Hand-over after the visit to a home-service and small-warehouse operator

They can't find enough people to carry boxes, clear dishes and fold laundry. They want a full-size two-legged humanoid robot that works among people in rooms built for people.

- Volume: 12,000 a year. Works cost aim: about 25,000 euros each.
- Their motion software is written for 30 driven joints in the body and 16 freedoms in each hand.
- Height up to 1.9 m. With its arms down it must pass a 600 mm gap. Mass up to 70 kg, so that two people can tip it on to a trolley.
- It lifts 20 kg with both hands, 10 kg in each. Box handles are 200 mm above the floor. It carries the box 20 m and sets it on a shelf 1.5 m high.
- Walking speed 1 m/s.
- 5 hours' work at an average of 450 W. Supply 50 V nominal and never above 60 V DC, because their service staff aren't trained for more. Their fire plan allows 2.3 kWh per robot.
- It recharges within 2 hours, and nobody plugs it in.
- Trunk and limbs are soft to touch, with no cable outside. The soft covers come off without tools for washing.
- A radio stop in a bystander's hand cuts every drive. The robot will be assessed to ISO 13482.
- Dry indoor floors, 5 to 35 °C.

Our side: we're a robot builder with our own machining, board test and final assembly. We buy from the usual trades: sheet metal, plastics and rubber moulders, foundries of every kind, forges, extruders, bar and tube stockists, gear and motor makers, textile laminators, printing bureaus and board houses.

---

**1. What 20 kg does to a body this size**

I assume 60 kg for the robot, so 80 kg with its load, or 785 N.

- Shoulder: the palm is 578 mm from the shoulder. 98 N × 0.578 m = 57 N m, and the arm's own 6 kg or so adds about 15. That makes 72 N m.
- Elbow, forearm level: 98 N × 0.331 m = 32 N m, about 37 with forearm and hand.
- Wrist, hand level: 98 N × 0.136 m = 13 N m, about 14 with the hand.
- Knee, crouching on both legs with the knees 0.3 m ahead of the load line: 392 N × 0.3 m = 118 N m.
- Hip roll on one leg: about 67 kg, with the lifted leg, hangs some 115 mm inboard. 657 N × 0.115 m = 76 N m.
- Speed: at 1 m/s and half-metre steps, the knee folds 60 degrees and straightens again in 0.5 s. That is 240 degrees/s on average.

**2. Spending 30 joints**

Each leg gets six, each arm seven, the neck two and the waist two: side lean and twist. A waist pitch joint would be the 31st. It loses because both hips tip the trunk together, with 2 × 150 N m at peak.

The shoulder pitch drives lie inside the trunk, between 56 and 120 mm from its middle. Outboard of the shoulders they would widen the robot by 128 mm.

**3. One hollow drive in three sizes**

A separate drive for each joint type would fit more closely, but the cost aim rules it out. Three sizes serve 28 joints, so even the least used is built 96,000 times a year.

| Size | Joints | Envelope, mm | Rated / peak, N m | Degrees/s |
|---|---|---|---|---|
| Large | waist, hips, knees (10) | Ø88 × 66 | 56 / 150 | 330 |
| Medium | shoulders, arm twists, elbows, ankle roll (10) | Ø70 × 64 | 31 / 82 | 360 |
| Small | forearms, wrists, neck (8) | Ø50 × 46 | 7.5 / 20 | 480 |

Each has a bought frameless motor and a 100:1 strain wave reducer with a crossed roller output bearing. For the large one, 0.75 N m × 100 × 0.75 efficiency = 56 N m. At shoulder pitch and roll a Ø4 dowel backs up the grip of the output screws, which I estimate at 75 N m against the 82 N m peak. Elbows, arm twists and ankle rolls have no dowel, so the controller must keep their torque below that grip.

Cables outside the joints are ruled out, so every one of these drives has a bore. The large wire tube is 14 mm inside. At the waist it passes both 5 mm leg trunks side by side.

**4. An ankle that has to stay slim**

A medium drive at ankle pitch stops at 82 N m, which lets the load line move only 104 mm ahead of the axis. A large one is Ø88, and the ankle is only about 83 mm from front to back. So the pitch motor lies in the calf and turns a 12 × 2 ball screw, which pushes on a 34 mm lever.

- Rated: 2π × 0.42 N m × 0.9 / 0.002 m = 1.19 kN, or 40 N m.
- Peak: 115 N m / 0.034 m = 3.4 kN, on a 4 kN screw.
- At ±45 degrees the lever shrinks to 24 mm, so the same 3.4 kN gives only 81 N m there.

**5. Sixteen joints in a hand, six motors**

A motor in every joint doesn't fit: the gear motor reaches 40 mm back from its joint, and a middle link is only 27 long. Each finger has one drive at its knuckle and the thumb has two. Steel tendons make the outer joints follow at 0.8 of the knuckle's angle.

A worm stage should hold the grip without current, but its lead angle, atan(0.6 / 7) = 4.9 degrees, is near the limit of self-locking. Slip under shaking is to be tested; a thicker worm would cure it. A 10 kg handle puts 25 N on each finger, 53 mm out: 1.3 N m, against 0.8 rated and 2 peak.

**6. Bones: where aluminium gives way**

The upper arm frame narrows just above the elbow drive. Its neck is an open channel about 34 mm wide and 10 deep, with a 3 mm floor and 4 mm walls, so its section modulus is only about 170 mm³. The arm held out sideways with 10 kg puts 44 N m there: 44,000 / 170 = 260 MPa. Cast A356-T6 yields at about 200. 42CrMo4 tempered to 34 HRC yields at about 900.

So most of the slim frames in arms, hips, thighs, feet and palms are steel. The shins have room for a deep closed box, so they are two A356 halves.

**7. A battery that is also the rib cage**

450 W × 5 h = 2.25 kWh. Fourteen cells in series reach 14 × 4.2 = 58.8 V. Sixteen would reach 67 V and break the 60 V limit. Nine strings in parallel give 45 Ah, or 2.3 kWh from 126 cells.

A separate spine beside the pack would add mass and chest depth. Instead the waist plate bolts to the foot of the pack's case and the shoulder frame to its top.

Two 40 W computers sit on a finned heat sink behind the pack, held 0.5 mm off it by nylon washers. Three fans move up to 21 m³/h, which 80 W warms by about 11 K.

For charging, each foot has a 1 kW coil, so the robot only has to stand on its mat.

**8. A skin people can bump into and wash**

Hard shells need few tools but are hard to the touch. I use foam about 4 mm thick with a knit face. Most of its pegs are 8 mm thick and squeeze into 6 mm holes in the frames, and hems close with hook-and-loop. Folding pieces cover neck, shoulders, elbows and knees. Joint caps, waist shell and pelvis rear covers are TPU, as PC-ABS would be hard to the touch there. A foam band in two halves wraps the waist's twist drive, which would otherwise be bare metal. The head is tinted polycarbonate, so that cameras and display work through it.

**9. Making**

- Steel frames: investment-cast, machined, tempered, then ground at their seats. Milling from solid would turn most of the steel into chips.
- Ankle yoke: a solid lug without pockets, so it is drop forged.
- Large and medium drive housings, shin halves, battery case: gravity die-cast A356. The housings' walls are 9 to 10 mm thick, where pressure casting traps gas.
- Finger links (360,000 a year), wrist yokes, battery lid, shoulder frame: die-cast A380 with draft.
- Shafts, bushes, screw drive parts: turned 7075-T6.
- Covers: foam pressed behind knit, except the calf cover, which is injected. Caps, hand shells and head: injection moulded. Soles and fingertips: moulded rubber. Ankle boots are slit down the back after moulding.
- Bought: reducers, motors, bearings, ball screws, finger drives, cells, computers, cameras.

**10. Assembly and service**

1. Build and test each drive as a unit.
2. Fit the cells, wire the lid and close the pack.
3. Build each arm from hand, forearm and upper arm. Build each leg from the thigh down: knee drive, shin with its screw drive, boot and shoe, then the foot and its sole, and last the hip yoke, the roll drive and the hip bracket. Thread each trunk before its joint closes.
4. Bolt waist drives and pack to the pelvis, close the foam band round the twist drive, and bolt on the shoulder frame. Then add computers, power board and head.
5. Hang the body up and bolt on legs and arms.
6. Test the stop, zero the joints and dress the robot.

For service the covers come off first. A rotary drive is then held by four tie bolts and its output screws.

**11. Check against the brief**

- 30 driven joints in the body: met. 16 freedoms per hand: missed. 16 joints move, but only six of them move independently. Can the buyer's software let the other ten follow?
- Height: met, 1,712 of 1,900 mm with straight legs. Gap: met, about 510 of 600 mm wide with the arms hanging 7 degrees outward, so that the hands clear the thighs.
- Mass: met, 60 kg by design against 70. My link-by-link estimate is nearer 62, so it must be weighed.
- Lifting 20 kg from the floor to the shelf: to be tested, above all balance in the crouch. The static torques worked out above stay within peak, 72 of 82 N m at the shoulder and 14 of 20 at the wrist, and the palms reach 1.9 m high. Whether they reach the handles at 200 mm with the load line over the feet, and what the hips hold then, has to be worked out first.
- Carrying 20 m: to be tested. With upper arms hanging and forearms and hands level, shoulder and elbow (37 against 31 each) and wrist (14 against 7.5) exceed their ratings, as does hip roll on one leg (76 against 56), so motor heat limits the time. Whether the windings bear the 20 s at 1 m/s has to be worked out.
- 1 m/s: to be tested. The knee needs 240 degrees/s on average and reaches 330, which leaves little for speeding up and slowing down. A sine-shaped swing would peak at 240 × π/2 = 377, so a gait that folds the knee less has to be worked out.
- 5 hours: missed. 2.3 kWh / 450 W = 5.1 h, but only from a new pack that is drained completely. With ageing or a reserve it falls short. The fire plan caps the pack, so may the robot top up on its mat mid-shift? At 80% capacity it lacks 2.25 − 1.84 = 0.41 kWh. If the robot draws 450 W of the mat's 2 kW meanwhile, that takes 0.41 / 1.55 = 0.26 h, or 16 minutes, and a reserve takes longer.
- 50 V nominal, 2.3 kWh: met. Under 60 V: met at full charge; voltage peaks when drives brake or the contactor opens are to be tested, and the power board needs a clamp against them.
- 2-hour charge: 2.3 kWh / 1.55 kW = 1.5 h at full rate, if the robot draws 450 W as it stands there. Tapering is to be tested.
- Soft trunk and limbs: missed in places. The wrist drives and the finger links are metal without a cover. Washable knit gloves with long cuffs must cover them, with foam behind the knit at the wrists and on the backs of the fingers, but leave the rubber fingertips and the palm camera free. Their cut has to be worked out, so that every joint can bend in them. They cost some cooling, so the carry must be tested with them on. At the waist a strip of twist drive and spine, 14 mm high, stays bare below the foam band, because the trunk needs that room to lean. At the band's open back the spine's steel flange and the rim of the pelvis' steel ring stay bare as well. How to cover all this has to be worked out too. The foot arches are hard PC-ABS. When a hip rolls about 8 degrees inward, the other foot's steel frame can meet the arch, and TPU would give way there. A soft face that withstands this has to be worked out.
- No outside cable: missed at the wrists, where a short loop of the arm trunk shows, and on the fingers, where thin leads lie along the links. The gloves would hide both. At the feet the charging coil's lead shows behind the arch. The shoe must reach forward to the arch to hide it. Even the present shoe meets the other foot when a hip rolls 8 degrees inward: that moves the foot about 120 mm, and the shoes stand 96 mm apart. How much roll a longer shoe leaves has to be worked out.
- Washing without tools: missed at the shoes, which are threaded on before the ankle pins, at the waist shell, which is screwed on, at the pelvis covers, which are taped together round the hip drives, and at the hands, whose soft halves are bonded together. These must be wiped; on the hands the gloves would be washed instead. The shoes must open too, but one slit down the back would give way to the other foot's metal when a hip rolls about 8 degrees inward. Where to open them has to be worked out. The ankle boots are threaded on as well and couldn't come off whole, so they open down the back with hook-and-loop.
- Radio stop: the receiver opens the pack's contactor, but on the mat the charging coils could still feed the drives. So the mat has a receiver too, and the same button cuts its supply. The pack's only contactor can weld shut, so it needs a second one in series. The stop is to be tested, as is ISO 13482.
- 5 to 35 °C: to be tested, once the heat of the pack and the covered drives at 35 °C is worked out.
- Dry indoor floors: the grip of the rubber soles is to be tested.
- 12,000 a year: open. The reducer makers must be asked whether they can supply 28 × 12,000 = 336,000.
- Cost: not costed, so the 25,000 euros stay open until the parts are priced. Three shared drive sizes, near-net castings, six motors per hand and no brakes serve it.

Trade-offs that stay open:

- Without brakes the robot sinks or falls after a radio stop, which the ISO 13482 assessment has to weigh. So the stop must first lower it to a kneel, and a safety-rated timer must then cut the drives and short their windings, so that it settles slowly; the delay has to be worked out. The model that follows doesn't yet have this stop, the second contactor, the voltage clamp, the gloves, covers for the bare metal at the waist, soft foot arches, hidden coil leads, shoes that open, enough room for the thumb or the roll joint's second bearing, and its release waits for them. Before a planned switch-off it is hung up or docked.
- At peak ankle torque the load line is 146 mm ahead of the pitch axis and 178 ahead of the roll bearing: 785 N × 0.178 m = 140 N m. I estimate that the bearing bears 175. A hard landing may use all of it, and a larger drive doesn't fit the shoe. The roll joint needs a second bearing at the drive's far end, which takes room in the shoe. Whether it fits there between the leg's trunk and the arch must still be checked.
- With the trunk twisted 90 degrees and both loaded arms straight out, the lean drive holds about 140 of its 150 N m. That margin rests on estimated masses, so the controller must rule this pose out and keep loaded arms bent while the trunk is twisted: with the upper arms hanging it is about 2 × 37 = 74 N m. That is still above the rated 56, so it limits the time spent twisted too.
- Near the end of its range the thumb presses into the soft back of the hand. The cut-out there must grow or the thumb's range shrink.

design.py (build123d, millimetres) builds the pieces and their assembly, and ends with product, the parts list, where each made piece names the folder of its shop programs. Part 1 of 4:

FILE: design.py
"""Figure 03 humanoid: 30 body drives, two hands of 16 freedoms, a 2.3 kWh pack and a knit-faced foam suit."""
import math
from bisect import bisect
from collections import defaultdict, namedtuple
from dataclasses import dataclass
from functools import cache
from itertools import accumulate

from build123d import *


# ---------------------------------------------------------------- skeleton
# Each link has its own frame: X forward, Y left, Z up, with the limbs hanging straight.
X, Y, Z, ORIGIN = Vector(1, 0, 0), Vector(0, 1, 0), Vector(0, 0, 1), Vector(0, 0, 0)
SIDES = {"left": 1, "right": -1}
HIP_Y = 97  # where the pitch, roll and twist axes of a hip cross
HIP_SLOPE = 8  # the pitch axis falls outward
HIP_TILT = 15  # the roll axis falls backward
HIP_PITCH_FACE, HIP_ROLL_FACE, HIP_TWIST_FACE = 25, 58, 84  # output faces from the hip's centre
THIGH, SHIN = 380, 410
ANKLE_DROP, ROLL_Z = 47, 57  # ankle pitch axis to roll axis to floor
ANKLE_FACE = 38  # roll output behind the pitch axis
ANKLE_LEVER = 34  # push rod's pin behind the pitch axis
CALF_PIN = (102, -24)  # the screw drive's upper pin, below and behind the knee
WAIST_Z = 62  # lean axis above the hips
LEAN_FACE, TWIST_FACE = 54, 41  # output faces behind and above the waist's centre
SHOULDER = (-10, 166, 396)  # from the waist's centre
SHOULDER_FACE, SHOULDER_ROLL_FACE = 46, 36  # pitch and twist outputs, roll output
UPPER_ARM, FOREARM, WRIST = 247, 195, 56
FOREARM_FACE = 46  # forearm twist output below the elbow
WRIST_INSET = 3
NECK_X, NECK_SEAT, NOD_Z = 7, 448, 579  # from the waist's centre

HIP_PITCH = {"left": 4, "right": 5}
HIP_ROLL = {"left": 1, "right": 0}
LEG_TWIST = {"left": 4, "right": 4}
KNEE_BEND = {"left": 19, "right": 9}
HEEL_LIFT = {"left": 4, "right": 0}
TORSO_TWIST = -7
ARM_SWING = {"left": -9, "right": -10}
ARM_SPREAD, ELBOW_BEND = 7, 19
FOREARM_TWIST = {"left": 0, "right": 0}
WRIST_YAW = {"left": -9, "right": -11}
KNUCKLE_BEND, THUMB_SPLAY, THUMB_TURN = 14, 30, 25
FINGER_RATIO = 0.8  # each outer finger joint follows the knuckle

# ---------------------------------------------------------------- making
DRAFT, STOCK = 1.5, 0.5  # castings
RIB, FLOOR = 2.5, 3
FOAM, FOLDING_FOAM, HEM, SHELL = 4, 3.7, 3, 2.2  # walls and edges of the suit, walls of the black mouldings
PEG, PEG_SQUEEZE, PEG_LENGTH = 6, 0.25, 7  # the covers' foam pegs are squeezed into holes in the frames
STUD, SMALL_STUD, SOFT_GRIP, CRUSH = 4, 3, 0.2, 0.5  # the TPU caps have ribbed studs instead
WAIST_COVE, HIP_CAP_COVE = 2, 6  # inside radii between floor and wall
SHUT_OFF = 4  # the lean of faces on which a mould shuts, degrees
LEAD_IN = 0.4
TIGHT, SLIP, BOND = 0.02, 0.03, 0.06  # on the diameter: pressed, located, bonded
WAY, GROMMET_BORE, GROMMET = 12, 10.4, 6  # round cable ways and their rubber bushes
BEARING_SEAT, CAP_SEAT = 0.006, 0.07  # k5, and the press of a thin cap
THREAD_PITCH = {2: 0.4, 3: 0.5, 4: 0.7, 5: 0.8, 8: 1.25, 18: 1}
CLEARANCE = {2: 2.4, 3: 3.4, 4: 4.5, 5: 5.5}
HEAD = {2: 3.8, 3: 5.5, 4: 7, 5: 8.5}  # ISO 4762
SOCKET = {2: 1.5, 3: 2.5, 4: 3, 5: 4}
COUNTERBORE = {3: 6, 4: 8, 5: 10}
BEARINGS = {"6804": (20, 32, 7), "6802": (15, 24, 5), "6800": (10, 19, 5), "3200": (10, 30, 14)}


@dataclass(frozen=True)
class Drive:
    """One size of the hollow rotary drive. Its output face is z = 0 and its motor lies toward -z"""
    name: str
    d: float
    length: float
    nose_d: float  # outer ring of the crossed roller bearing
    nose: float
    hub_d: float  # its inner ring, the output flange
    hub: float
    gear_size: int
    gear_d: float  # pitch circle of the strain wave gear
    gear: float  # output face to the circular spline's back
    spline: float
    motor_d: float
    stack: float
    winding: float
    gap_d: float
    rotor_bore: float
    bearing: str
    shaft_bore: float
    tube_d: float
    screw: int
    screw_length: int
    grip: float  # of a link under the heads of the output screws
    out_count: int
    out_pcd: float
    tie_pcd: float
    plate: float  # thickness of the flange that the tie bolts go into
    board_d: float
    cap_bore: float
    amps: int  # from the bus, at its peak
    motor_torque: float
    rated: float
    peak: float
    speed: float

    shaft_d = property(lambda s: BEARINGS[s.bearing][0])
    pilot = property(lambda s: BEARINGS[s.bearing][1])
    bearing_width = property(lambda s: BEARINGS[s.bearing][2])
    tie_length = property(lambda s: s.length - s.nose + s.plate)
    tie = property(lambda s: s.tie_pcd / 2 * math.sqrt(0.5))
    tie_hole = property(lambda s: s.screw + 0.2)
    spigot_d = property(lambda s: s.gear_d + 4)
    stack_z = property(lambda s: -s.gear - WEB - 1 - s.winding)
    board_z = property(lambda s: s.stack_z - s.stack - s.winding - 1)
    socket_z = property(lambda s: s.board_z - BOARD - 1.5)
    coil_r = property(lambda s: (s.motor_d + s.gap_d) / 4)
    socket_r = property(lambda s: s.board_d / 2 - 8)


LARGE = Drive("Large", d=88, length=66, nose_d=70, nose=8, hub_d=55, hub=12, gear_size=25, gear_d=63, gear=33, spline=11,
              motor_d=70, stack=10, winding=5, gap_d=51, rotor_bore=40, bearing="6804", shaft_bore=17, tube_d=15,
              screw=5, screw_length=12, grip=4, out_count=6, out_pcd=44, tie_pcd=80, plate=7, board_d=72, cap_bore=24,
              amps=12, motor_torque=0.75, rated=56, peak=150, speed=330)
MEDIUM = Drive("Medium", d=70, length=64, nose_d=54, nose=10, hub_d=43, hub=10, gear_size=20, gear_d=50, gear=29, spline=9,
               motor_d=50, stack=14, winding=4, gap_d=35, rotor_bore=26, bearing="6802", shaft_bore=12, tube_d=10,
               screw=4, screw_length=10, grip=3.5, out_count=6, out_pcd=34, tie_pcd=62, plate=6, board_d=55, cap_bore=18,
               amps=8, motor_torque=0.42, rated=31, peak=82, speed=360)
SMALL = Drive("Small", d=50, length=46, nose_d=38, nose=6, hub_d=32, hub=8, gear_size=14, gear_d=35, gear=22, spline=7,
              motor_d=38, stack=6, winding=3, gap_d=25, rotor_bore=18, bearing="6800", shaft_bore=7.5, tube_d=6,
              screw=3, screw_length=8, grip=3, out_count=4, out_pcd=27, tie_pcd=44, plate=5, board_d=39, cap_bore=14,
              amps=6, motor_torque=0.1, rated=7.5, peak=20, speed=480)
GEAR_RATIO, PHASE_ANGLES = 100, (90, 180, 270)
WEB, PILOT, BUSH, CAP, BOARD, MAGNET, TUBE_WALL, AIR_GAP = 1.5, 2, 3, 2, 1.2, 1.5, 0.5, 0.5
DOWEL, DOWEL_LENGTH, DOWEL_DEPTH = 4, 10, 6  # ISO 8734, on the medium output's bolt circle

# ---------------------------------------------------------------- skin
# Rows: along the link, half width (both edges for the hand, shoulder and pelvis), back, front, fullness and, if not 0, where it is widest.
TORSO_ROWS = [(44, 108, -110, 92, 3.2, -18), (104, 111, -113, 93, 3.2, -18), (174, 114, -116, 95, 3.1, -18), (254, 119, -120, 101, (3.1, 2.9), -18),
              (304, 126, -128, 108, (3.0, 2.6), -18), (329, 136, -131, 109, (2.7, 2.3), -18), (364, 145, -132, 100, (2.4, 2.0), -18), (399, 148, -129, 88, (2.3, 1.8), -18),
              (439, 144, -111, 72, (2.1, 1.8), -18), (460, 131, -99, 63, (1.9, 1.9), -18), (481, 101, -85, 59, (1.8, 2.1), -18), (501, 66, -66, 59, 2.0, -18), (530, 45, -49, 60, 2.0, -18)]
NECK_ROWS = [(428, 146, -114, 76, 2.0, -18), *TORSO_ROWS[8:11], (501, 66, -66, 59, 2.0, -10), (520, 48, -53, 60, 2.1, 0), (534, 45, -47, 72, 2.1, 8),
             (544, 46, -46, 97, 2.2, 12), (564, 52, -44, 108, 2.3, 18), (584, 60, -45, 117, 2.3, 20), (604, 64, -50, 124, 2.3, 20), (625, 66, -58, 126, 2.4, 20), (668, 67, -63, 128, 2.5, 20)]
HEAD_ROWS = [(-42, 46, -56, 95, 2.3, 13), (-16, 56, -60, 105, 2.3, 13), (25, 64, -66, 114, 2.2, 13), (75, 67, -70, 120, 2.2, 13), (107, 66, -70, 119, 2.2, 13),
             (129, 63, -68, 113, 2.2, 13), (150, 53, -59, 99, 2.2, 13), (164, 39, -38, 81, 2.1, 13), (173, 23, -14, 58, 2.0, 13), (177, 7, 5, 30, 2.0, 13)]
WAIST_ROWS = [(53, 58, -102, 80, 3.6, -18), (66, 80, -104, 84, 3.4, -18), (84, 101, -106, 86, 3.2, -18), (108, 106, -108, 88, 3.2, -18)]
SLEEVE_ROWS = [(84.6, 46, -49, 49, 2.3), (125, 45, -48, 48, 2.3), (165, 44, -46, 46, 2.3), (207, 43, -45, 45, 2.4)]
ELBOW_ROWS = [(-41, 40, -41, 41, 4), (14, 40, -41, 41, 3.6), (45, 40, -41, 41, 2.5), (70, 41, -41, 41, 2.1)]
FOREARM_ROWS = [(70.6, 41, -41, 41, 2.1), (95, 41, -41, 41, 2.1), (118, 40, -40, 40, 2.2), (142, 37, -38, 38, 2.5), (170, 32, -35, 35, 3.2), (225.5, 30, -30.5, 30.5, 4)]
THIGH_ROWS = [(84.6, 65, -112, 58, (2.6, 2.8)), (120, 66, -97, 61, (2.6, 2.6)), (160, 67, -79, 64, 2.6), (200, 66, -65, 67, 2.6), (240, 64, -59, 69, 2.6), (278, 62, -55, 68, 2.6),
              (320, 58, -52, 66, 2.6), (354, 56, -52, 64, 2.6)]
HIP_ROWS = [(-17, 54, -140, 50, (2.6, 6)), (15, 56, -140, 52, (2.6, 6)), (50, 61, -131, 55, (2.6, 5)), (68, 64, -124, 57, (2.6, 4)), (84, 65, -113, 58, (2.6, 2.9))]
SHIN_ROWS = [(-57, 54, -57, 57, 3), (30, 54, -55, 62, 2.8), (70, 56, -60, 66, 2.8), (122, 57, -71, 65, 2.7), (180, 52, -63, 60, 2.7), (220, 48, -55, 55, 2.7),
             (290, 41, -48, 48, 2.7), (360, 37, -48, 44, 2.8), (416, 36, -48, 43, 2.8)]
BOOT_ROWS = [(346, 33.9, -44.2, 40.9, 2.8), (360, 33.2, -44.2, 40.2, 2.8), (400, 32, -44, 39, 2.8), (430, 31, -43, 37, 2.8)]
SHOE_ROWS = [(20, 49, -78, 184, (2.6, 4.5), 70), (32, 47, -78, 170, (2.6, 4.5), 55), (48, 44, -78, 120, (2.8, 4), 25), (72, 42, -74, 76, (3, 4), 0),
             (88, 40, -66, 56, (3, 4), 0), (104, 39, -57, 47, (3, 4), 0), (138, 38, -50, 44, (3, 3.5), 0)]
HAND_ROWS = [(32, -26, 33, -17, 20, 3.5, 0), (52, -38, 38, -18, 19, 4, 0), (78, -46, 46, -19, 18, 5, 0), (112, -47, 47, -15, 16, 5, 0)]
SHOULDER_ROWS = [(-76, -100, -62, -14, 14, 2.2, 0), (-66, -125, -30, -36, 36, 2.2, 0), (-52, -140, 6, -48, 48, 2.3, 0), (-36, -150, 33, -56, 56, 2.6, 0), (-18, -150, 45, -60, 60, 3.4, 0),
                 (10, -145, 47, -60, 60, 3.8, 0), (40, -110, 47, -56, 56, 3.2, 0), (66, -66, 46, -51, 51, 2.5, 0), (84, -46.5, 46, -49, 49, 2.3, 0)]
PELVIS_ROWS = [(0, -21, 64, -49, 49, 2.8, 0), (22, -25, 63, -49, 49, 2.8, 0), (44, -42, 59, -49, 49, 2.5, 0), (70, -45, 53, -49, 49, 2.1, 0), (132, -53.5, 44.5, -49, 49, 2, 0)]
BARREL, BARREL_LENGTH = 48.5, 60  # radius and length of the pelvis over the hip pitch drives
WAIST_SCOOP, LEAN_ROOM = 56, 46.5
TWIST_BAND, BAND_GRIP = (-18, 51), 32  # between the spine's rim and the waist shell, from the waist's centre; the height that lies on the drive
ARMHOLE, SEAM = 46.4, 0.6  # the shoulder seam inboard of the arm's axis, and its gap
NECKLINE, JAWLINE, JAW_SLANT = (74, 436), (110, 542), 33  # ahead of and above the waist's centre
THIGH_HEM, CALF_HEM = 278, 180  # the knee gusset lies between them
KNEE_GUSSET = [(0, THIGH_HEM - THIGH, 62, 55, 2.6), (0, -66, 59, 52, 2.7), (0.15, -32, 56, 52, 2.9), (0.5, 0, 55, 53, 3), (0.85, 34, 55, 56, 2.9), (1, 70, 56, 63, 2.8),
               (1, 106, 57, 69, 2.7), (1, 143, 56, 69, 2.7), (1, CALF_HEM, 52, 63, 2.7)]
ELBOW_GUSSET = [(1, -52, 39.5, 41.5, 2.4), (0.9, -30, 39, 41, 2.7), (0.5, 0, 40, 41, 3.6), (0.15, 24, 40, 41, 3.2), (0, 45, 40, 41, 2.5), (0, 70, 41, 41, 2.1)]
KNEE_WINDOW = [(-74, 14), (-68, 25), (-42, 50), (0, 88), (42, 50), (72, 24), (80, 12)]  # along the limb, half width at the skin
ELBOW_WINDOW = [(-63, 10), (-57, 24), (-36, 48), (0, 70), (34, 44), (54, 20), (60, 8)]
WRIST_WINDOW = [(-33, 14), (-27, 27), (0, 40), (40, 60)]

# ---------------------------------------------------------------- frames under the skin
# A frame lies as it is cast: parted at z = 0, x along the link, z across the limb toward the drive.
LARGE_EAR, MEDIUM_EAR, SMALL_EAR = 29, 23, 18  # radii of the flanges on the drives' outputs
HIP_BRACKET_FLOOR, EAR = 9, 8
KNEE_FACE = 37  # the knee's output from the middle of the leg
KNEE_CHEEK = KNEE_FACE + LARGE.plate
KNEE_CAP_RIM = KNEE_CHEEK + 5
THIGH_FLOOR = LARGE.length + LARGE.plate - KNEE_FACE
THIGH_FRAME = THIGH - HIP_TWIST_FACE - LARGE.length
THIGH_WALL, THIGH_PEGS, THIGH_RIBS = 52, (132, 190), (76, 112, 150)
KNEE_STUDS, SHIN_STUDS = (54, 66), [(58, -12), (58, 12)]
HIP_CABLE, KNEE_CABLE, FOOT_CABLE = 52, (88, 11), (12, 25)
SHIN_BOLTS = ((64, 24), (200, 19), (346, 8))
SHIN_PEGS, SHIN_PEG_Y, CALF_PEG, SHIN_BOX_BACK = (140, 280), 19, (340, 14.2), -8
FORK_GAP, FORK_CHEEK = 10.2, 24  # from the middle of the ankle
ANKLE_PIN, ANKLE_BUSH, ROD_PIN, EYE_D, EYE_WIDTH, LUG_WIDTH = 10, 12, 8, 18, 9, 20
SOLE, SOLE_TRAY, FOOT_DECK, FOOT_RIM, ARCH_BACK = 6, 60, 20, 5, 35
LOAD_CELLS, COIL_X, COIL_D = [(-52, -20), (-52, 20), (148, -22), (148, 22)], 88, 70
SHOULDER_BACK = SHOULDER_ROLL_FACE + MEDIUM.plate
SHOULDER_RING = SHOULDER_BACK - MEDIUM.nose
ELBOW_CHEEK = MEDIUM.length / 2 + MEDIUM.plate
ARM_FRAME = UPPER_ARM - SHOULDER_FACE - MEDIUM.length
ARM_PEG, ELBOW_PEG, ELBOW_STUD = 118, FOREARM_FACE - 2.7, 27
WRIST_CHEEK = SMALL.length / 2 + SMALL.plate
FOREARM_FRAME = FOREARM - FOREARM_FACE - SMALL.length
FOREARM_PEG, WRIST_STUD = 86, 19
PELVIS_FRONT, PELVIS_STUDS = 34, [(-52.6, 7), (52.6, 7)]
WAIST_FLANGE, PACK_Z = 79, (85, 352)
WAIST_SHELL_SEAT, WAIST_SHELL_SCREWS = WAIST_FLANGE - 2.6, [(x, y) for x in (-22, 22) for y in (-62, 62)]
PACK_X, PACK_SEAM, PACK_HALF, PACK_WALL, PACK_PAD = (-66, 72), 20, 80, 4, 9
PACK_FOOT_BOLTS = [(x, y) for x in (-48, 8) for y in (-48, 48)]
PACK_TOP_BOLTS = [(x, y) for x in (-48, 8) for y in (-38, 38)]
LUG_Y, RAIL_Y, RAIL_X = 86, 64, PACK_X[0] - 4
SINK_SCREWS = [(y, z) for y in (-RAIL_Y, RAIL_Y) for z in (200, 302)]
LID_BOLTS = [(y, z) for y in (-LUG_Y, LUG_Y) for z in (128, 222, 316)]
CELL_D, CELL_LENGTH, CELL_PITCH, CELL_ROWS, CELL_COLUMNS = 21, 70, 21.2, 13, 5  # 21700 cells
SINK_Z, SINK_DECK, SINK_HALF, FIN, FIN_PITCH = (190, 312), -88, 58, 1.4, 5.4
SINK_GAP = 0.5  # nylon washers keep the computers' heat out of the cells
POWER_BOARD, POWER_BOARD_Z, POWER_BOARD_HOLES = (124, 60), 140, [(x, y) for x in (-56, 56) for y in (-24, 24)]
BATTERY_BOARD, BATTERY_BOARD_Z, BATTERY_BOARD_HOLES = (120, 90), 270, [(x, y) for x in (-54, 54) for y in (-39, 39)]
MAIN_BOARD = 1.6
POWER_SOCKETS = {"pack": (28, 22), "pack bus": (42, 10), "left leg": (-30, -24), "right leg": (30, -24), "left arm": (-54, 14), "right arm": (54, 14), "head": (0, 24), "computers": (-16, 25),
                 "fan 1": (26, 10), "fan 2": (12, 14), "fan 3": (-22, 12), "speaker": (-32, 12), "radio": (-42, 12)}
BATTERY_SOCKETS = {"cell taps": (-24, -38), "sensors": (4, -38), "contactor": (32, -38), "stop receiver": (-52, 22), "bus": (-52, 10)}
PACK_OUTLETS = (160, 290)  # heights of the holes for the pack's leads, in the lid's right flank
FAN_Y = (-34, 0, 34)
SHIRT_PEGS = {1: [(y, z) for y in (-52, 52) for z in (135, 330)], -1: [(y, z) for y in (-72, 72) for z in (222, 282)]}
SHIRT_SEAT = {1: PACK_X[1] + 5, -1: RAIL_X - 6}
HEAD_WALLS = {1: 90, -1: -48}
HEAD_SCREWS = {1: [(0, 4), (0, 122)], -1: [(-17, 112), (17, 112)]}
CAMERAS = [(1, -13, 104), (1, 13, 104), (1, -13, 20), (1, 13, 20), (-1, 0, 96), (-1, 0, 118)]

# ---------------------------------------------------------------- hand
KNUCKLES = {"index": (124, 34), "middle": (128, 11.5), "ring": (124, -11.5), "little": (120, -34)}  # below and ahead of the wrist's yaw axis
PHALANX = {"proximal": 40, "middle": 27, "distal": 13}
FINGER_WIDTH, FINGER_R, TONGUE, FINGER_PLAY, FINGER_PIN, FINGERTIP = 18, 8, 10, 0.3, 2.5, 14
TENDON, TENDON_SLOT, TENDON_LANE, TENDON_ARM = 0.5, 2.4, 2.2, 7
WORM_MODULE, WORM_D, WHEEL_TEETH, WHEEL_FACE, WHEEL_HUB, WHEEL_PLAY = 0.6, 7, 21, 6, 9, 0.1  # a finger drive's worm stage
WHEEL_D, WORM_CENTRE = WORM_MODULE * (WHEEL_TEETH + 2), (WORM_MODULE * WHEEL_TEETH + WORM_D) / 2
WHEEL_CASE, DRUM_SPAN, BEVEL_CASE = 7.6, TONGUE - 0.4, (12, 4)  # the drive's width round the wheel and over the tendons' drums, and the boss at the worm's foot
TANG, TANG_LENGTH = 3.6, 1.2  # the flats by which a worm wheel turns its fork
PALM_BACK, PALM_STEP, PALM_SEAT = SMALL_EAR, 7, 10
FINGER_MOTOR, FINGER_MOTOR_D, FINGER_AXIS, FINGER_SCREWS = 40, 14, 9, (18, 36)
FINGER_RATED, FINGER_PEAK, FINGER_SPEED = 0.8, 2, 240  # N m and degrees a second
THUMB_ROOT, THUMB_REACH, THUMB_OFFSET = (43, 37), 51, 23
HAND_BOARD, HAND_BOARD_X, HAND_BOARD_HOLES = (22, 56), 66, [(0, -24), (0, 24)]
HAND_SOCKETS = {"index": (7.3, 10.8), "middle": (7.3, 3.6), "ring": (7.3, -3.6), "little": (7.3, -10.8), "thumb": (-7.3, 3.6), "thumb turn": (-7.3, -3.6),
                "trunk": (-6.4, -12.4), "fingertips": (0.8, -10.5), "camera": (-7.3, 11.4)}


# ================================================================ shapes that the pieces share
def at(origin=ORIGIN, z=Z, x=X):
    return Plane(origin, x_dir=x, z_dir=z)


def tan(angle):
    return math.tan(math.radians(angle))


def polar(radius, angle):
    return radius * math.cos(math.radians(angle)), radius * math.sin(math.radians(angle))


def interference(d):
    """Of a fine-turned press fit that carries load, about H6/u5."""
    return round(d / 500, 2)


def bolt_circle(d, count, start=0):
    return [polar(d / 2, start + 360 * k / count) for k in range(count)]


def belt(*wheels):
    """The outline of a belt laid anticlockwise round wheels (x, y, radius); a negative radius is a hollow bend."""
    runs = []
    for (x0, y0, r0), (x1, y1, r1) in zip(wheels, wheels[1:] + wheels[:1]):
        a, b = Vector(x0, y0), Vector(x1, y1)
        way, k = (b - a).normalized(), (r0 - r1) / (b - a).length
        out = way * k + Vector(way.Y, -way.X) * math.sqrt(1 - k * k)
        runs.append((a + out * r0, b + out * r1))
    edges = []
    for (a, b), (c, _) in zip(runs, runs[1:] + runs[:1]):
        edges += [Edge.make_line(a, b), Edge.make_tangent_arc(b, b - a, c)]
    return Face(Wire(edges))


def outline(points, radius=0):
    """A polygon that faces +z, with rounded corners if a radius is given."""
    area = sum(a[0] * b[1] - b[0] * a[1] for a, b in zip(points, [*points[1:], points[0]]))
    face = Face(Wire.make_polygon(points if area > 0 else points[::-1]))
    return face.fillet_2d(radius, face.vertices()) if radius else face


def oblong(x0, x1, y0, y1, radius=0):
    return outline([(x0, y0), (x1, y0), (x1, y1), (x0, y1)], radius)


def through(face, plane, start=-400, end=400):
    """A prism of that outline along the plane's normal."""
    return Solid.extrude(plane.offset(start) * face, plane.z_dir * (end - start))


def drafted(face, z0, z1, draft=DRAFT):
    """The outline at z0, narrowing toward z1."""
    face = Pos(0, 0, z0) * (face if z1 > z0 else -face)
    return Solid.extrude_taper(face, Z * (z1 - z0), draft)


def post(x, y, d, z0, z1, draft=DRAFT):
    """A round boss that is d across at z1 and widens toward z0."""
    return Solid.make_cone(d / 2 + abs(z1 - z0) * tan(draft), d / 2, abs(z1 - z0), at((x, y, z0), Z * (z1 - z0)))


def beyond(plane):
    return through(oblong(-600, 600, -600, 600), plane, 0, 600)


def chamfered(profile):
    """A profile's corners (diameter, z); a third number chamfers that corner."""
    points = []
    for before, corner, after in zip(profile[-1:] + profile[:-1], profile, profile[1:] + profile[:1]):
        a, b, c = (Vector(p[0] / 2, p[1]) for p in (before, corner, after))
        points += [b + (p - b).normalized() * corner[2] for p in (a, c)] if len(corner) > 2 else [b]
    return [(2 * p.X, p.Y) for p in points]


def turned(*profile):
    """A piece of revolution about z."""
    with BuildPart() as piece:
        with BuildSketch(Plane.XZ):
            add(outline([(d / 2, z) for d, z in chamfered(profile)]))
        revolve(axis=Axis.Z)
    return piece.part


def ring(bore, d, z0, z1):
    return turned((bore, z0), (d, z0), (d, z1), (bore, z1))


def block(x0, x1, y0, y1, z0, z1, radius=0):
    with BuildPart() as piece:
        with BuildSketch(Plane.XY.offset(z0)):
            add(oblong(x0, x1, y0, y1, radius))
        extrude(amount=z1 - z0)
    return piece.part


def section(x, y0, y1, z0, z1, n, mid, slope, side):
    """The outline across X at x: y0 to y1 wide at height mid, z0 to z1 high. n: 2 an ellipse, 3 full, 6 nearly square; (above, below) if they differ. Both halves lean in from mid by slope, the draft."""
    y, half, edges = (y0 + y1) / 2, (y1 - y0) / 2, []
    for high, power in zip((z1 - mid, z0 - mid), n if isinstance(n, tuple) else (n, n)):
        if abs(high) < 1e-6:
            edges.append(Edge.make_line((x, y1, mid), (x, y0, mid)))
            continue
        lean = min(slope * abs(high), 0.6 * half)
        turns = [k * math.pi / 400 for k in range(401)]
        rise = [abs(math.sin(t)) ** (2 / power) if 0 < k < 400 else 0 for k, t in enumerate(turns)]
        fine = [Vector(x, y + (half - lean * r) * math.copysign(abs(math.cos(t)) ** (2 / power), math.cos(t)), mid + high * r) for t, r in zip(turns, rise)]
        run = [0, *accumulate((b - a).length for a, b in zip(fine, fine[1:]))]
        spots = [(bisect(run, s := run[-1] * k / 12) - 1, s) for k in range(1, 12)]
        points = [fine[0], *(fine[i] + (fine[i + 1] - fine[i]) * ((s - run[i]) / (run[i + 1] - run[i])) for i, s in spots), fine[-1]]
        ways = [Vector(0, -lean, way * high).normalized() * (run[-1] / 12) for way in (1, -1)]
        edges.append(Edge.make_spline(points, ways, parameters=list(range(13)), scale=False))
    return Wire([edges[side < 0], Edge.make_line((x, y0, mid), (x, y1, mid))] if side else edges)


def rounded(s, depth, how):
    """Rows that close the end s over depth: a "dome", a barrel about "y" or "z" (which narrows at its tip, for draft), or "flat" with an edge of that radius."""
    x, y0, y1, z0, z1, n, mid = s
    y, out = (y0 + y1) / 2, []
    for f in (0.12, 0.2, 0.3, 0.4, 0.5, 0.6, 0.7, 0.8, 0.87, 0.93, 0.97, 0.99, 1):
        fy, fz = {"dome": (f, f), "y": (1, f), "z": (f, 1 - (1 - f) ** 4 * 1.3), "flat": (1, 1)}[how]
        edge = abs(depth) * (1 - f) * (how == "flat")
        out.append((x + depth * (1 - math.sqrt(1 - f * f)), y + (y0 - y) * fy + edge, y + (y1 - y) * fy - edge, mid + (z0 - mid) * fz + edge, mid + (z1 - mid) * fz - edge, n, mid))
    return out


def even(rows):
    """Rows at even steps, on curves that pass through the given ones and never overshoot them: a loft through uneven sections bulges."""
    flat = [(*r[:5], *(r[5] if isinstance(r[5], tuple) else (r[5], r[5])), r[6]) for r in rows]
    steps = [math.hypot(b[0] - a[0], max(abs(v - u) for u, v in zip(a[1:5], b[1:5]))) for a, b in zip(flat, flat[1:])]
    rates = [[(v - u) / h for u, v in zip(a, b)] for a, b, h in zip(flat, flat[1:], steps)]
    slopes = [rates[0], *([2 * p * q / (p + q) if p * q > 0 else 0 for p, q in zip(a, b)] for a, b in zip(rates, rates[1:])), rates[-1]]
    out, count = [], min(max(round(sum(steps) / 15), 20), 40)
    for i in range(count):
        s, k = i * sum(steps) / (count - 1), 0
        while k < len(steps) - 1 and s > steps[k]:
            s, k = s - steps[k], k + 1
        t, h = s / steps[k], steps[k]
        r = [(1 + 2 * t) * (1 - t) ** 2 * a + t * (1 - t) ** 2 * h * p + t * t * (3 - 2 * t) * b + t * t * (t - 1) * h * q for a, b, p, q in zip(flat[k], flat[k + 1], slopes[k], slopes[k + 1])]
        out.append((*r[:5], (r[5], r[6]), r[7]))
    return out


def laid(rows, wall, start, end, past):
    rows = [(*r[:5], r[5] if len(r) > 5 else 2.5, r[6] if len(r) > 6 else (r[3] + r[4]) / 2) for r in rows]
    if wall:
        slope = lambda k, i: (rows[min(k + 1, len(rows) - 1)][i] - rows[max(k - 1, 0)][i]) / (rows[min(k + 1, len(rows) - 1)][0] - rows[max(k - 1, 0)][0])
        rows = [(r[0], *(r[i] + wall * math.hypot(1, slope(k, i)) * (1 if i % 2 else -1) for i in range(1, 5)), *r[5:]) for k, r in enumerate(rows)]
    for way, how in ((1, start), (-1, end)):
        first, rest = (rows[0], rows[1:]) if way > 0 else (rows[-1], rows[-2::-1])
        first = (first[0] + way * (wall if how else -past * bool(wall)), *first[1:])
        rows = ((rounded(first, way * max(how[0] - wall, 1), how[1]) if how else [first]) + rest)[::way]
    return even(rows)


def body(rows, wall=0.0, start=None, end=None, side=0, past=1.0, draft=1.5):
    """A smooth solid along X through rows (x, y0, y1, z0, z1, n, mid); n and mid may be left off; mid = z0 (a flat bottom) is for solid bodies with square or dome ends only.
    start, end: (depth, "dome", "y", "z" or "flat") closes that end inside the first or last x, round or with an edge radius, and the next row lies further in than depth; None cuts it square and leaves it open.
    With wall: the room inside, which runs past an open end. side: 1 or -1 gives only what lies above or below mid; a room then reaches 1 past it, so that a half shell is the one less the other."""
    rows = [(*r[:6], r[6] - side * bool(wall)) for r in laid(rows, wall, start, end, past)]
    near = [(rows[max(k - 1, 0)], rows[min(k + 1, len(rows) - 1)]) for k in range(len(rows))]
    steep = [min(math.hypot(1, max(abs(b[1] - a[1]), abs(b[2] - a[2])) / (b[0] - a[0])), 4) for a, b in near]
    return Solid.make_loft([section(*r, math.tan(math.radians(draft)) * s, side) for r, s in zip(rows, steep)])


def centred(rows):
    return [(x, -half, half, back, front, n, *(mid or [0])) for x, half, back, front, n, *mid in rows]


# A moulded or cast piece is its outer body, which the cavity forms, less its hollow, which the core forms.
Form = namedtuple("Form", "outer hollow")


def formed(form):
    with BuildPart() as piece:
        add(form.outer)
        if form.hollow:
            add(form.hollow, mode=Mode.SUBTRACT)
    return piece.part


def mirrored(form, plane=Plane.XZ):
    return Form(*(shape and shape.mirror(plane) for shape in form))


# ================================================================ the suit: moulded foam with a knit face
# Limb covers lie with x down the limb and z forward; side 1 is the front half and -1 the back.
def cored(room, pads, windows):
    with BuildPart() as hollow:
        add(room)
        for pad in pads:
            add(pad, mode=Mode.SUBTRACT)
        for window in windows:
            add(window)
    return hollow.part


def half_cover(rows, side, windows=(), pads=(), **ends):
    return Form(body(rows, side=side, **ends), cored(body(rows, FOAM, side=side, **ends), pads, windows))


def peg(x, y, z, side, hole=PEG, pad=14):
    """A pad that reaches in from the wall to a frame's face at z, and the peg on it"""
    d = hole / (1 - PEG_SQUEEZE)
    return [post(x, y, pad, z + side * 110, z + side * 1.5, 2), at((x, y, z + side * 2), Z * -side) * turned((0, 0), (d, 0), (d, PEG_LENGTH, d / 6), (0, PEG_LENGTH))]


def side_windows(x, shape, inner, skin):
    """The openings for a joint's two caps. Their edges point at the limb's axis, square to the skin."""
    def rim(y):
        points = [(x + along, y, way * half * abs(y) / skin) for way in (1, -1) for along, half in shape[::way]]
        return Wire([Edge.make_spline(points, periodic=True, parameters=list(range(len(points) + 1)))])
    return [Solid.make_loft([rim(way * inner), rim(way * (skin + 20))], ruled=True) for way in (1, -1)]


def barrel_sides(x0, x1, half):
    return [block(x0, x1, way * half, way * 90, -90, 90) for way in (1, -1)]


def barrel_tip(x, way, angle):
    return through(outline([(x, 0), (x + way * 70, 70 * tan(angle)), (x + way * 70, -70 * tan(angle))]), Plane.XZ)


@cache
def thigh_cover_form(side):
    rows = [row for row in THIGH_ROWS if side > 0 or row[0] <= THIGH_HEM]
    pads = [solid for x in THIGH_PEGS for solid in peg(THIGH - x, 0, side * thigh_half(x), side, pad=22)]
    return half_cover(centred(rows), side, side_windows(THIGH, KNEE_WINDOW, 29, 56) if side > 0 else (), pads)


def make_thigh_front_cover():
    return formed(thigh_cover_form(1))


def make_thigh_back_cover():
    return formed(thigh_cover_form(-1))


@cache
def hip_cover_form(side):
    """The thigh's top hem and, at the back, the seat that rises round the roll drive."""
    if side > 0:
        return half_cover(centred(HIP_ROWS[1:]), 1, [through(outline([(0, -20), (76, -20), (70, 22), (57, 54), (57, 90), (0, 90)]), Plane.XZ)])
    rim = outline([(-40, 20), (80, 20), (56, -42), (-40, -54)], 10)
    inboard = block(-40, 72, -90, -22, -170, 20)
    drive_back = HIP_ROLL_IN_COVER.offset(LARGE.length)
    pad = through(oblong(-60, 60, -LARGE.tie - 9, -LARGE.tie + 9), drive_back, 0.5, 40)  # grips the heads of the outer tie bolts
    sockets = [through(Face(Wire.make_circle(HEAD[LARGE.screw] * (1 - PEG_SQUEEZE) / 2, at((x, -LARGE.tie)))), drive_back, 0, 5.2) for x in (-LARGE.tie, LARGE.tie)]
    return half_cover(centred(HIP_ROWS), -1, [through(rim, Plane.XZ), inboard, *sockets], [pad])


def make_hip_front_cover():
    return formed(hip_cover_form(1))


def make_left_seat_cover():
    return formed(hip_cover_form(-1))


def make_right_seat_cover():
    return formed(mirrored(hip_cover_form(-1)))


@cache
def shin_cover_form(side):
    hem = through(outline([(362, -70), (356, -20), (364, 8), (390, 30), (412, 38), (412, 70), (450, 70), (450, -70)], 6), Plane.XZ)
    if side > 0:
        pads = [solid for x in SHIN_PEGS for solid in peg(x, SHIN_PEG_Y, shin_front(x), 1, pad=16)]
        return half_cover(centred(SHIN_ROWS), 1, [*side_windows(0, KNEE_WINDOW, 29, 56), *barrel_sides(-70, 2, 28), barrel_tip(0, -1, 29), hem], pads, start=(57, "y"))
    return half_cover(centred([row for row in SHIN_ROWS if row[0] >= CALF_HEM]), -1, [hem], peg(CALF_PEG[0], -CALF_PEG[1], SHIN_BOX_BACK, -1, pad=8.6))


def make_shin_cover():
    return formed(shin_cover_form(1))


def make_calf_cover():
    return formed(shin_cover_form(-1))


def gusset_form(stations, bend, side, windows, pads=()):
    """The half cover in a joint's crook, about the joint's axis. Stations: share of the bend, along the limb, half width, depth, fullness."""
    def skin(wall):
        past = {0: -1, len(stations) - 1: 1} if wall else {}
        return Solid.make_loft([Rot(0, bend * share, 0) * section(x + past.get(k, 0), wall - half, half - wall, wall - depth, depth - wall, n, -side * wall, tan(DRAFT), side)
                                for k, (share, x, half, depth, n) in enumerate(stations)])
    return Form(skin(0), cored(skin(FOLDING_FOAM), pads, [Rot(0, bend / 2, 0) * window for window in windows]))


@cache
def knee_gusset_form(name):
    """Hemmed to the thigh and calf covers, it folds between them."""
    return gusset_form(KNEE_GUSSET, KNEE_BEND[name], -1, side_windows(0, KNEE_WINDOW, 29, 56))


def make_left_knee_gusset():
    return formed(knee_gusset_form("left"))


def make_right_knee_gusset():
    return formed(knee_gusset_form("right"))


UPRIGHT = at(ORIGIN, X, Z)  # stands a loft up: its x along Z, its z forward
HANGING = at(ORIGIN, X, -Z)  # hangs it down


def opened(form):
    """Slit down the back after moulding; hook-and-loop closes it."""
    return formed(Form(formed(form), block(-90, -20, -SEAM / 2, SEAM / 2, 0, 450)))


@cache
def ankle_boot_form():
    """Lies with z down the shin."""
    rows = centred(BOOT_ROWS)
    hem = through(outline([(368, -70), (368, -34), (392, -14), (398, 10), (398, 70), (460, 70), (460, -70)]), Plane.XZ)
    outer = body(rows, draft=0) - hem
    return Form(UPRIGHT * outer, UPRIGHT * body(rows, 1.6, draft=0))


def make_ankle_boot():
    return opened(ankle_boot_form())


@cache
def shoe_form():
    rows = centred(SHOE_ROWS)
    with BuildPart() as outer:
        add(UPRIGHT * body(rows, draft=0))
        add(through(outline([(-90, 96), (-36, 134), (8, 128), (34, 98), (90, 78), (90, 170), (-90, 170)], 12), Plane.XZ), mode=Mode.SUBTRACT)
    with BuildPart() as hollow:
        add(UPRIGHT * body(rows, FOAM, draft=0))
        add(through(outline([(-10, 0), (132, 0), (100, 41), (24, 62)], 8), Plane.XZ))
    return Form(outer.part, hollow.part)


def make_shoe():
    return formed(shoe_form())


def make_twist_band():
    """Half of the band round the waist's twist drive, open at the back for the spine's flange. Its wider ends clear the heads of the tie bolts."""
    bore, wide, d = LARGE.d + BOND, LARGE.d + 1, LARGE.d + 2 * FOAM
    half, grip_half = (TWIST_BAND[1] - TWIST_BAND[0]) / 2, BAND_GRIP / 2
    with BuildPart() as band:
        add(turned((bore, -grip_half), (bore, grip_half), (wide, grip_half), (wide, half), (d, half), (d, -half), (wide, -half), (wide, -grip_half)))
        add(through(oblong(-38, 60, 0, 60), Plane.XY), mode=Mode.INTERSECT)
    return band.part


@cache
def sleeve_form():
    return half_cover(centred(SLEEVE_ROWS), 1, side_windows(UPPER_ARM, ELBOW_WINDOW, 22, 42), peg(UPPER_ARM - ARM_PEG, 0, arm_half(ARM_PEG), 1))


def make_sleeve():
    return formed(sleeve_form())


@cache
def elbow_cover_form():
    windows = [*side_windows(0, ELBOW_WINDOW, 22, 42), *barrel_sides(-60, 2, 21), barrel_tip(0, -1, 29)]
    return half_cover(centred(ELBOW_ROWS), 1, windows, peg(ELBOW_PEG, 0, SMALL_EAR, 1, SMALL_STUD, 5), start=(41, "y"))


def make_elbow_cover():
    return formed(elbow_cover_form())


@cache
def elbow_gusset_form():
    """Its end is tucked into the sleeve and fastened there, and it folds in the crook."""
    return gusset_form(ELBOW_GUSSET, ELBOW_BEND, 1, side_windows(0, ELBOW_WINDOW, 22, 42), peg(ELBOW_PEG, 0, SMALL_EAR, 1, SMALL_STUD, 5))


def make_elbow_gusset():
    return formed(elbow_gusset_form())


@cache
def forearm_cover_form():
    windows = [*side_windows(FOREARM, WRIST_WINDOW, 20, 30), *barrel_sides(FOREARM - 18, FOREARM + 60, 21), barrel_tip(FOREARM, 1, 38)]
    return half_cover(centred(FOREARM_ROWS), 1, windows, peg(FOREARM - FOREARM_PEG, 0, forearm_half(FOREARM_PEG), 1), end=(30.5, "y"))


def make_forearm_cover():
    return formed(forearm_cover_form())


def slanted(point):
    """The plane of the neckline or of the jaw, facing up and forward."""
    return Plane(Pos(point[0], 0, point[1]) * Rot(0, JAW_SLANT, 0))


SHOULDER_HEM = Plane(Rot(0, 0, -ARM_SPREAD) * at((0, SEAM - ARMHOLE, 0), Y, Z).location)


@cache
def shoulder_knit_form(side):
    """Its inboard hem is fastened round the shoulder bracket and its rib to the yoke: it stretches and folds as the arm spreads."""
    opening = oblong(-5, SHOULDER_BACK + 0.5, -MEDIUM_EAR - 0.4, MEDIUM_EAR + 0.4, 1) if side > 0 else Face(Wire.make_circle(MEDIUM_EAR - SOFT_GRIP))
    rib = drafted(oblong(SHOULDER_FACE - 5.5, SHOULDER_FACE - 0.5, -10, 10, 1), 70, (SHOULDER_RING if side > 0 else MEDIUM_EAR) - SOFT_GRIP, 1)
    room = body(SHOULDER_ROWS, FOAM, side=1) & beyond(SHOULDER_HEM.offset(FOAM))
    form = Form(body(SHOULDER_ROWS, side=1) & beyond(SHOULDER_HEM), cored(room, [rib], [through(opening, SHOULDER_HEM, -1, FOAM + 1)]))
    return form if side > 0 else mirrored(form)


def make_shoulder_knit_a():
    return formed(shoulder_knit_form(1))


def make_shoulder_knit_b():
    return formed(shoulder_knit_form(-1))


ARMHOLES = [at((SHOULDER[0], way * (SHOULDER[1] - ARMHOLE), SHOULDER[2]), Y * way) for way in (1, -1)]


@cache
def shirt_form(side):
    """In the torso's frame. Flat hems at the neck and the armholes carry the knits."""
    rows = centred(TORSO_ROWS)
    belly = through(outline([(93.5, 0), (97, 306), (140, 372), (170, 372), (170, 0)], 10), Plane.XZ)  # the flat under the chest's crease
    hems = [*ARMHOLES, slanted(NECKLINE)] if side > 0 else ARMHOLES
    with BuildPart() as outer:
        add(UPRIGHT * body(rows, side=side))
        for plane in hems:
            add(beyond(plane), mode=Mode.SUBTRACT)
        if side > 0:
            add(belly, mode=Mode.SUBTRACT)
    with BuildPart() as hollow:
        add(UPRIGHT * body(rows, FOAM + 0.5, side=side))
        if side > 0:
            add(Pos(-FOAM - 1, 0, 0) * belly, mode=Mode.SUBTRACT)
        for plane in hems:
            add(beyond(plane.offset(-FOAM)), mode=Mode.SUBTRACT)
        for y, z in SHIRT_PEGS[side]:
            for solid in peg(z, y, SHIRT_SEAT[side], side, pad=12):
                add(UPRIGHT * solid, mode=Mode.SUBTRACT)
        for plane in ARMHOLES:
            add(through(Face(Wire.make_circle(40)), plane, -FOAM - 1, 1))
        add(through(oblong(-128, -30, -42, 42, 40), slanted(NECKLINE), -FOAM - 1, 1) if side > 0 else beyond(slanted(NECKLINE)))
        hem = [(-140, 95), (-100, 93), (-44, 46), (44, 46), (100, 93), (140, 95)] if side > 0 else [(-140, 93), (-60, 102), (60, 102), (140, 93)]
        add(through(outline([*hem, (140, 0), (-140, 0)], 14), Plane.YZ))
        if side < 0:  # the cooling air leaves under the collar
            for y in range(-36, 37, 12):
                add(through(oblong(y - 2.5, y + 2.5, 350, 390, 2), Plane.YZ, -160, -110))
    return Form(outer.part, hollow.part)


def make_chest_cover():
    return formed(shirt_form(1))


def make_back_cover():
    return formed(shirt_form(-1))


@cache
def neck_knit_form():
    """The left half, in the torso's frame. Fastened to the shirt and to the head's rim, it stretches and folds as the head moves."""
    rows = [(x, back, front, -half, half, n, 0) for x, half, back, front, n, _ in NECK_ROWS]
    lining = [(x + 2.5 * (530 < x < 550), *rest) for x, *rest in rows]  # keeps the wall under the chin
    form = Form(body(rows, side=1), body(lining, FOLDING_FOAM, side=1))
    sideways = at(ORIGIN, Y, Z)
    with BuildPart() as hollow:
        add(sideways * form.hollow)
        add(beyond(slanted(JAWLINE).offset(-FOAM)), mode=Mode.SUBTRACT)
        add(beyond(slanted(NECKLINE).offset(FOAM)), mode=Mode.INTERSECT)
        add(through(oblong(-178, -32, -46, 46, 44), slanted(JAWLINE), -FOAM - 1, 1))
        add(through(oblong(-128, -30, -42, 42, 40), slanted(NECKLINE), -1, FOAM + 1))
    with BuildPart() as outer:
        add(sideways * form.outer)
        add(beyond(slanted(JAWLINE)), mode=Mode.SUBTRACT)
        add(beyond(slanted(NECKLINE).offset(HEM)), mode=Mode.INTERSECT)  # a blunt hem
        extrude(outer.faces().filter_by(GeomType.PLANE).sort_by(Axis(ORIGIN, slanted(NECKLINE).z_dir))[0], HEM)
    return Form(outer.part, hollow.part)


def make_left_neck_knit():
    return formed(neck_knit_form())


def make_right_neck_knit():
    return formed(mirrored(neck_knit_form()))


# ================================================================ black shells and caps
@cache
def head_shell_form(side):
    """In the head's frame."""
    rows = centred(HEAD_ROWS)
    jaw = slanted((JAWLINE[0] - NECK_X, JAWLINE[1] - NOD_Z))
    under = beyond(at(jaw.origin, -jaw.z_dir, Y))
    wall_x = HEAD_WALLS[side]
    with BuildPart() as outer:
        add(UPRIGHT * body(rows, side=side))
        if side < 0:
            add(under, mode=Mode.SUBTRACT)
            for y, z in HEAD_SCREWS[side]:  # wells for its two screws
                add(UPRIGHT * post(z, y, 6.5, -90, wall_x - SHELL), mode=Mode.SUBTRACT)
    with BuildPart() as hollow:
        inner = [*laid(rows[:-2], SHELL, None, None, 1)[:-1:2], *[(x - SHELL, *rest) for x, *rest in rows[-2:]]]
        add(UPRIGHT * Solid.make_loft([section(*r[:6], r[6] - side, tan(DRAFT), side) for r in even(inner)]))
        for y, z in HEAD_SCREWS[side]:
            add(UPRIGHT * post(z, y, 6.5 if side > 0 else 10.5, side * 140, wall_x, 1), mode=Mode.SUBTRACT)
            add(Solid.make_cylinder(1.2 if side > 0 else CLEARANCE[3] / 2, 12, at((wall_x - side, -y, z), X * side, Y)))
        if side > 0:
            add(under)
    return Form(outer.part, hollow.part)


def make_visor():
    return formed(head_shell_form(1))


def make_rear_head_shell():
    return formed(head_shell_form(-1))


@cache
def waist_shell_form():
    """The tub under the shirt, in the torso's frame."""
    rows = centred(WAIST_ROWS)
    low = rows[0][0]
    with BuildPart() as outer:
        add(UPRIGHT * body(rows, draft=0))
        for x, y in WAIST_SHELL_SCREWS:
            add(post(x, y, 6.5, low - 1, WAIST_SHELL_SEAT), mode=Mode.SUBTRACT)
    with BuildPart() as hollow:
        add(UPRIGHT * body(rows, SHELL, draft=0))
        add(beyond(at((0, 0, low + SHELL))), mode=Mode.INTERSECT)
        fillet(hollow.faces().filter_by(GeomType.PLANE).sort_by(Axis.Z)[0].edges(), WAIST_COVE)
        for x, y in WAIST_SHELL_SCREWS:
            add(post(x, y, 10.5, low, WAIST_FLANGE), mode=Mode.SUBTRACT)
            add(Solid.make_cylinder(CLEARANCE[3] / 2, 6, at((x, y, WAIST_FLANGE - 4))))
        add(post(0, 0, 72, low + 4, low - 1))
        for x, y in PACK_FOOT_BOLTS:  # a key reaches the pack's bolts
            add(post(x, y, 10, low + 4, low - 1))
        for x in (-88, -78, -68, 54, 64):  # air inlets
            add(drafted(oblong(x - 2.5, x + 2.5, -32, 32, 2), low + 4, low - 1, 3))
    return Form(outer.part, hollow.part)


def make_waist_shell():
    return formed(waist_shell_form())


def hip_axis(side, along=0):
    """A plane across a hip's pitch axis in the pelvis' frame, facing outward."""
    return Plane(Pos(0, side * HIP_Y, 0) * Rot(-side * HIP_SLOPE, 0, 0) * at(Y * (side * along), Y * side, X).location)


@cache
def pelvis_cover_form():
    """In the pelvis' frame."""
    rows = [*[(-x, *rest) for x, *rest in PELVIS_ROWS[:0:-1]], *PELVIS_ROWS]
    across = at(ORIGIN, X, Y)
    with BuildPart() as hollow:
        add(across * body(rows, SHELL, side=1))
        for y, z in PELVIS_STUDS:
            add(across * post(y, z, 4, 60, PELVIS_FRONT, 1), mode=Mode.SUBTRACT)
            add(ribbed_stud(SMALL_STUD, at((PELVIS_FRONT, y, z), -X, Y)), mode=Mode.SUBTRACT)
        add(through(outline([(-72, 76), (-30, 28), (30, 28), (72, 76), (0, 120)], 16), Plane.YZ))
        add(Solid.make_sphere(WAIST_SCOOP, at((0, 0, WAIST_Z), X, Z)))
        for side in (1, -1):
            add(beyond(hip_axis(side, HIP_PITCH_FACE - 1)))
    return Form(across * body(rows, side=1), hollow.part)


def make_pelvis_front_cover():
    return formed(pelvis_cover_form())


def dome(face, z0, height, wall=0.0):
    """A crowned cap on that outline; with a wall, the room inside it."""
    box, levels = face.bounding_box(), []
    for share, inset in ((0, 0), (0.3, 0.12), (0.58, 0.42), (0.82, 0.9), (1, 1.7)):
        less = 2 * (inset * height + wall * (1.1 - 0.8 * share))
        levels.append(Pos(0, 0, z0 + share * (height - wall) - 0.3 * (bool(wall) and not share)) * stretched(face, 1 - less / box.size.X, 1 - less / box.size.Y))
    return Solid.make_loft(levels)


def stretched(face, fx, fy):
    centre = face.bounding_box().center()
    return face.outer_wire().transform_geometry(Matrix([[fx, 0, 0, centre.X * (1 - fx)], [0, fy, 0, centre.Y * (1 - fy)], [0, 0, 1, 0]]))


def ribbed_stud(hole, plane):
    """Stands on that plane; the hole squeezes the six corners of its hexagon."""
    ribs = through(outline(bolt_circle(hole + CRUSH, 6)), plane, -0.5, hole)
    return ribs & plane * turned((0, -1), (hole + 1, -1), (hole + 1, hole, 0.9), (0, hole))


def cap_form(face, height, studs, seat, stud=STUD, wall=SHELL, notches=()):
    """A cap with its rim on z = 0 and studs that press into a frame's face at z = seat."""
    with BuildPart() as outer:
        add(dome(face, 0, height))
        for x, y in studs:
            add(post(x, y, stud + 1.4, height / 2, seat))
            add(ribbed_stud(stud, at((x, y, seat), -Z)))
    with BuildPart() as hollow:
        add(dome(face, 0, height, wall))
        for x, y in studs:
            add(post(x, y, stud + 1.4, height, seat), mode=Mode.SUBTRACT)
        for notch in notches:
            add(notch)
    return Form(outer.part, hollow.part)

@cache
def knee_cap_form():
    return cap_form(belt((0, 0, 46), (63, -10, 9), (63, 10, 9)), 8, [(x, 0) for x in KNEE_STUDS], THIGH_FLOOR - KNEE_CAP_RIM)


def make_knee_cap():
    return formed(knee_cap_form())


@cache
def shin_cap_form():
    """The knee cap's lower tip, which moves with the shin and slides under it."""
    plan = lambda wall: belt((0, 0, -47 - wall), (48, -25, 6 - wall), (67, -9, 9 - wall), (67, 9, 9 - wall), (48, 25, 6 - wall))
    with BuildPart() as outer:
        add(drafted(plan(0), 0, 4, 20))
        for x, y in SHIN_STUDS:
            add(ribbed_stud(STUD, at((x, y, 0), -Z)))
    return Form(outer.part, cored(drafted(plan(SHELL), 0, 2, 20), [post(x, y, STUD + 1.4, 6, 0) for x, y in SHIN_STUDS], ()))


def make_shin_cap():
    return formed(shin_cap_form())


@cache
def elbow_cap_form():
    return cap_form(belt((0, 1, 36), (-36, 0, 17), (0, -1, 36), (36, 0, 17)), 8, [(0, -ELBOW_STUD), (0, ELBOW_STUD)], -1, wall=1.8)


def make_elbow_cap():
    return formed(elbow_cap_form())


@cache
def wrist_cap_form():
    return cap_form(oblong(-26, 26, -25, 25, 19), 5, [(0, -WRIST_STUD), (0, WRIST_STUD)], -0.5, SMALL_STUD, 1.5)


def make_wrist_cap():
    return formed(wrist_cap_form())


@cache
def hip_cap_form():
    """The end of the pelvis' barrel; it turns with the hip bracket, whose arm leaves through the notch."""
    d = 2 * BARREL
    with BuildPart() as hollow:
        add(turned((0, -1), (d - 2 * SHELL, -1), (d - 2 * SHELL - 1, 18), (60, 24 - SHELL), (0, 24 - SHELL)))
        fillet(hollow.edges().filter_by(GeomType.CIRCLE).sort_by(Axis.Z)[1], HIP_CAP_COVE)
        for x, y in bolt_circle(68, 3, 180):
            add(post(x, y, STUD + 1.4, 30, HIP_BRACKET_FLOOR), mode=Mode.SUBTRACT)
            add(ribbed_stud(STUD, at((x, y, HIP_BRACKET_FLOOR), -Z)), mode=Mode.SUBTRACT)
        add(drafted(oblong(26, 70, -39, 39), -1, HIP_BRACKET_FLOOR + 1.5, SHUT_OFF))
    return Form(turned((0, 0), (d, 0), (d - 1, 20, 4), (60, 24), (0, 24)), hollow.part)


def make_hip_cap():
    return formed(hip_cap_form())


@cache
def pelvis_rear_cover_form():
    """Half a barrel behind each hip pitch drive."""
    with BuildPart() as outer:
        with BuildSketch(Plane.YZ):
            Circle(BARREL)
            Rectangle(4 * BARREL, 2 * BARREL, align=(Align.CENTER, Align.MAX), mode=Mode.SUBTRACT)
        extrude(amount=BARREL_LENGTH / 2, both=True)
        add(drafted(oblong(-BARREL_LENGTH / 2, BARREL_LENGTH / 2, -60, 60), 0, 60, 1), mode=Mode.INTERSECT)
    return Form(outer.part, through(Face(Wire.make_circle(BARREL - SHELL)), Plane.YZ))


def make_pelvis_rear_cover():
    return formed(pelvis_rear_cover_form())


@cache
def lean_cover_form():
    """A cup over the lean drive, the legs' cables and the inertial unit, pushed on to the knurled heads of the tie bolts."""
    depth, grip = LARGE.length - LARGE.nose - 1, HEAD[LARGE.screw] - SOFT_GRIP
    plan = lambda wall: belt((0, 0, LEAN_ROOM + wall), (-64, 0, 20 + wall))
    with BuildPart() as outer:
        add(drafted(plan(SHELL), 0, depth + 9 + SHELL, 1))
        fillet(outer.edges().group_by(Axis.Z)[-1], 3 + SHELL)
    with BuildPart() as hollow:
        add(drafted(plan(0), -1, depth + 9, 1))
        fillet(hollow.edges().group_by(Axis.Z)[-1], 3)
        for x, y in bolt_circle(LARGE.tie_pcd, 4, 45):
            add(post(x, y, 12.5, depth + 10, depth + 0.5), mode=Mode.SUBTRACT)
            add(Pos(x, y, depth) * turned((0, 0), (grip + 0.6, 0), (grip, 2.6), (grip, 5.4), (grip - 1, 7), (0, 7)))
    return Form(outer.part, hollow.part)


def make_lean_drive_cover():
    return formed(lean_cover_form())


FOOT_PLAN = [(-48, -10, 28), (110, -18, 31), (152, -12, 32), (152, 12, 32), (110, 18, 31), (-48, 10, 28)]


def foot_plan(more=0.0):
    return belt(*[(x, y, r + more) for x, y, r in FOOT_PLAN])


@cache
def sole_form():
    """A rubber tray whose rim rises at heel and toe."""
    rim = outline([(-130, 60), (-70, 52), (-60, 28), (-14, 26), (10, 22), (160, 22), (240, 42), (240, 110), (-130, 110)], 6)
    with BuildPart() as outer:
        add(drafted(foot_plan(5.5), SOLE_TRAY, 0))
        chamfer(outer.edges().group_by(Axis.Z)[0], 3)
        for x in range(-50, 170, 20):  # tread
            add(drafted(oblong(x - 1.5, x + 1.5, -28, 28, 1), -0.5, 1.5, 10), mode=Mode.SUBTRACT)
    with BuildPart() as hollow:
        add(drafted(foot_plan(2.4), SOLE_TRAY + 1, SOLE))
        add(through(rim, Plane.XZ))
    return Form(outer.part, hollow.part)


def make_sole():
    return formed(sole_form())


@cache
def arch_form():
    """The black bridge round the window through the foot. It lies on its side, with y up the foot."""
    bridge = outline([(ARCH_BACK, FOOT_DECK), (116, FOOT_DECK), (98, 40), (ARCH_BACK, 57)], 4.5)
    window = outline([(38, FOOT_DECK + 3), (109.5, FOOT_DECK + 3), (96, 37), (38, 52)], 3)
    with BuildPart() as outer:
        add(drafted(bridge, 0, 38, 1))
        add(drafted(window, 38.5, -0.5, 1), mode=Mode.SUBTRACT)
        mirror(about=Plane.XY)
    return Form(outer.part, None)


def make_foot_arch():
    return formed(arch_form())


# ================================================================ cast frames, and what is machined on them
# The tool comes down the plane's normal. A seat, face or counterbore clears all above its plane; the others sink below it.
Cut = namedtuple("Cut", "kind note plane d depth points", defaults=[((0, 0),)])
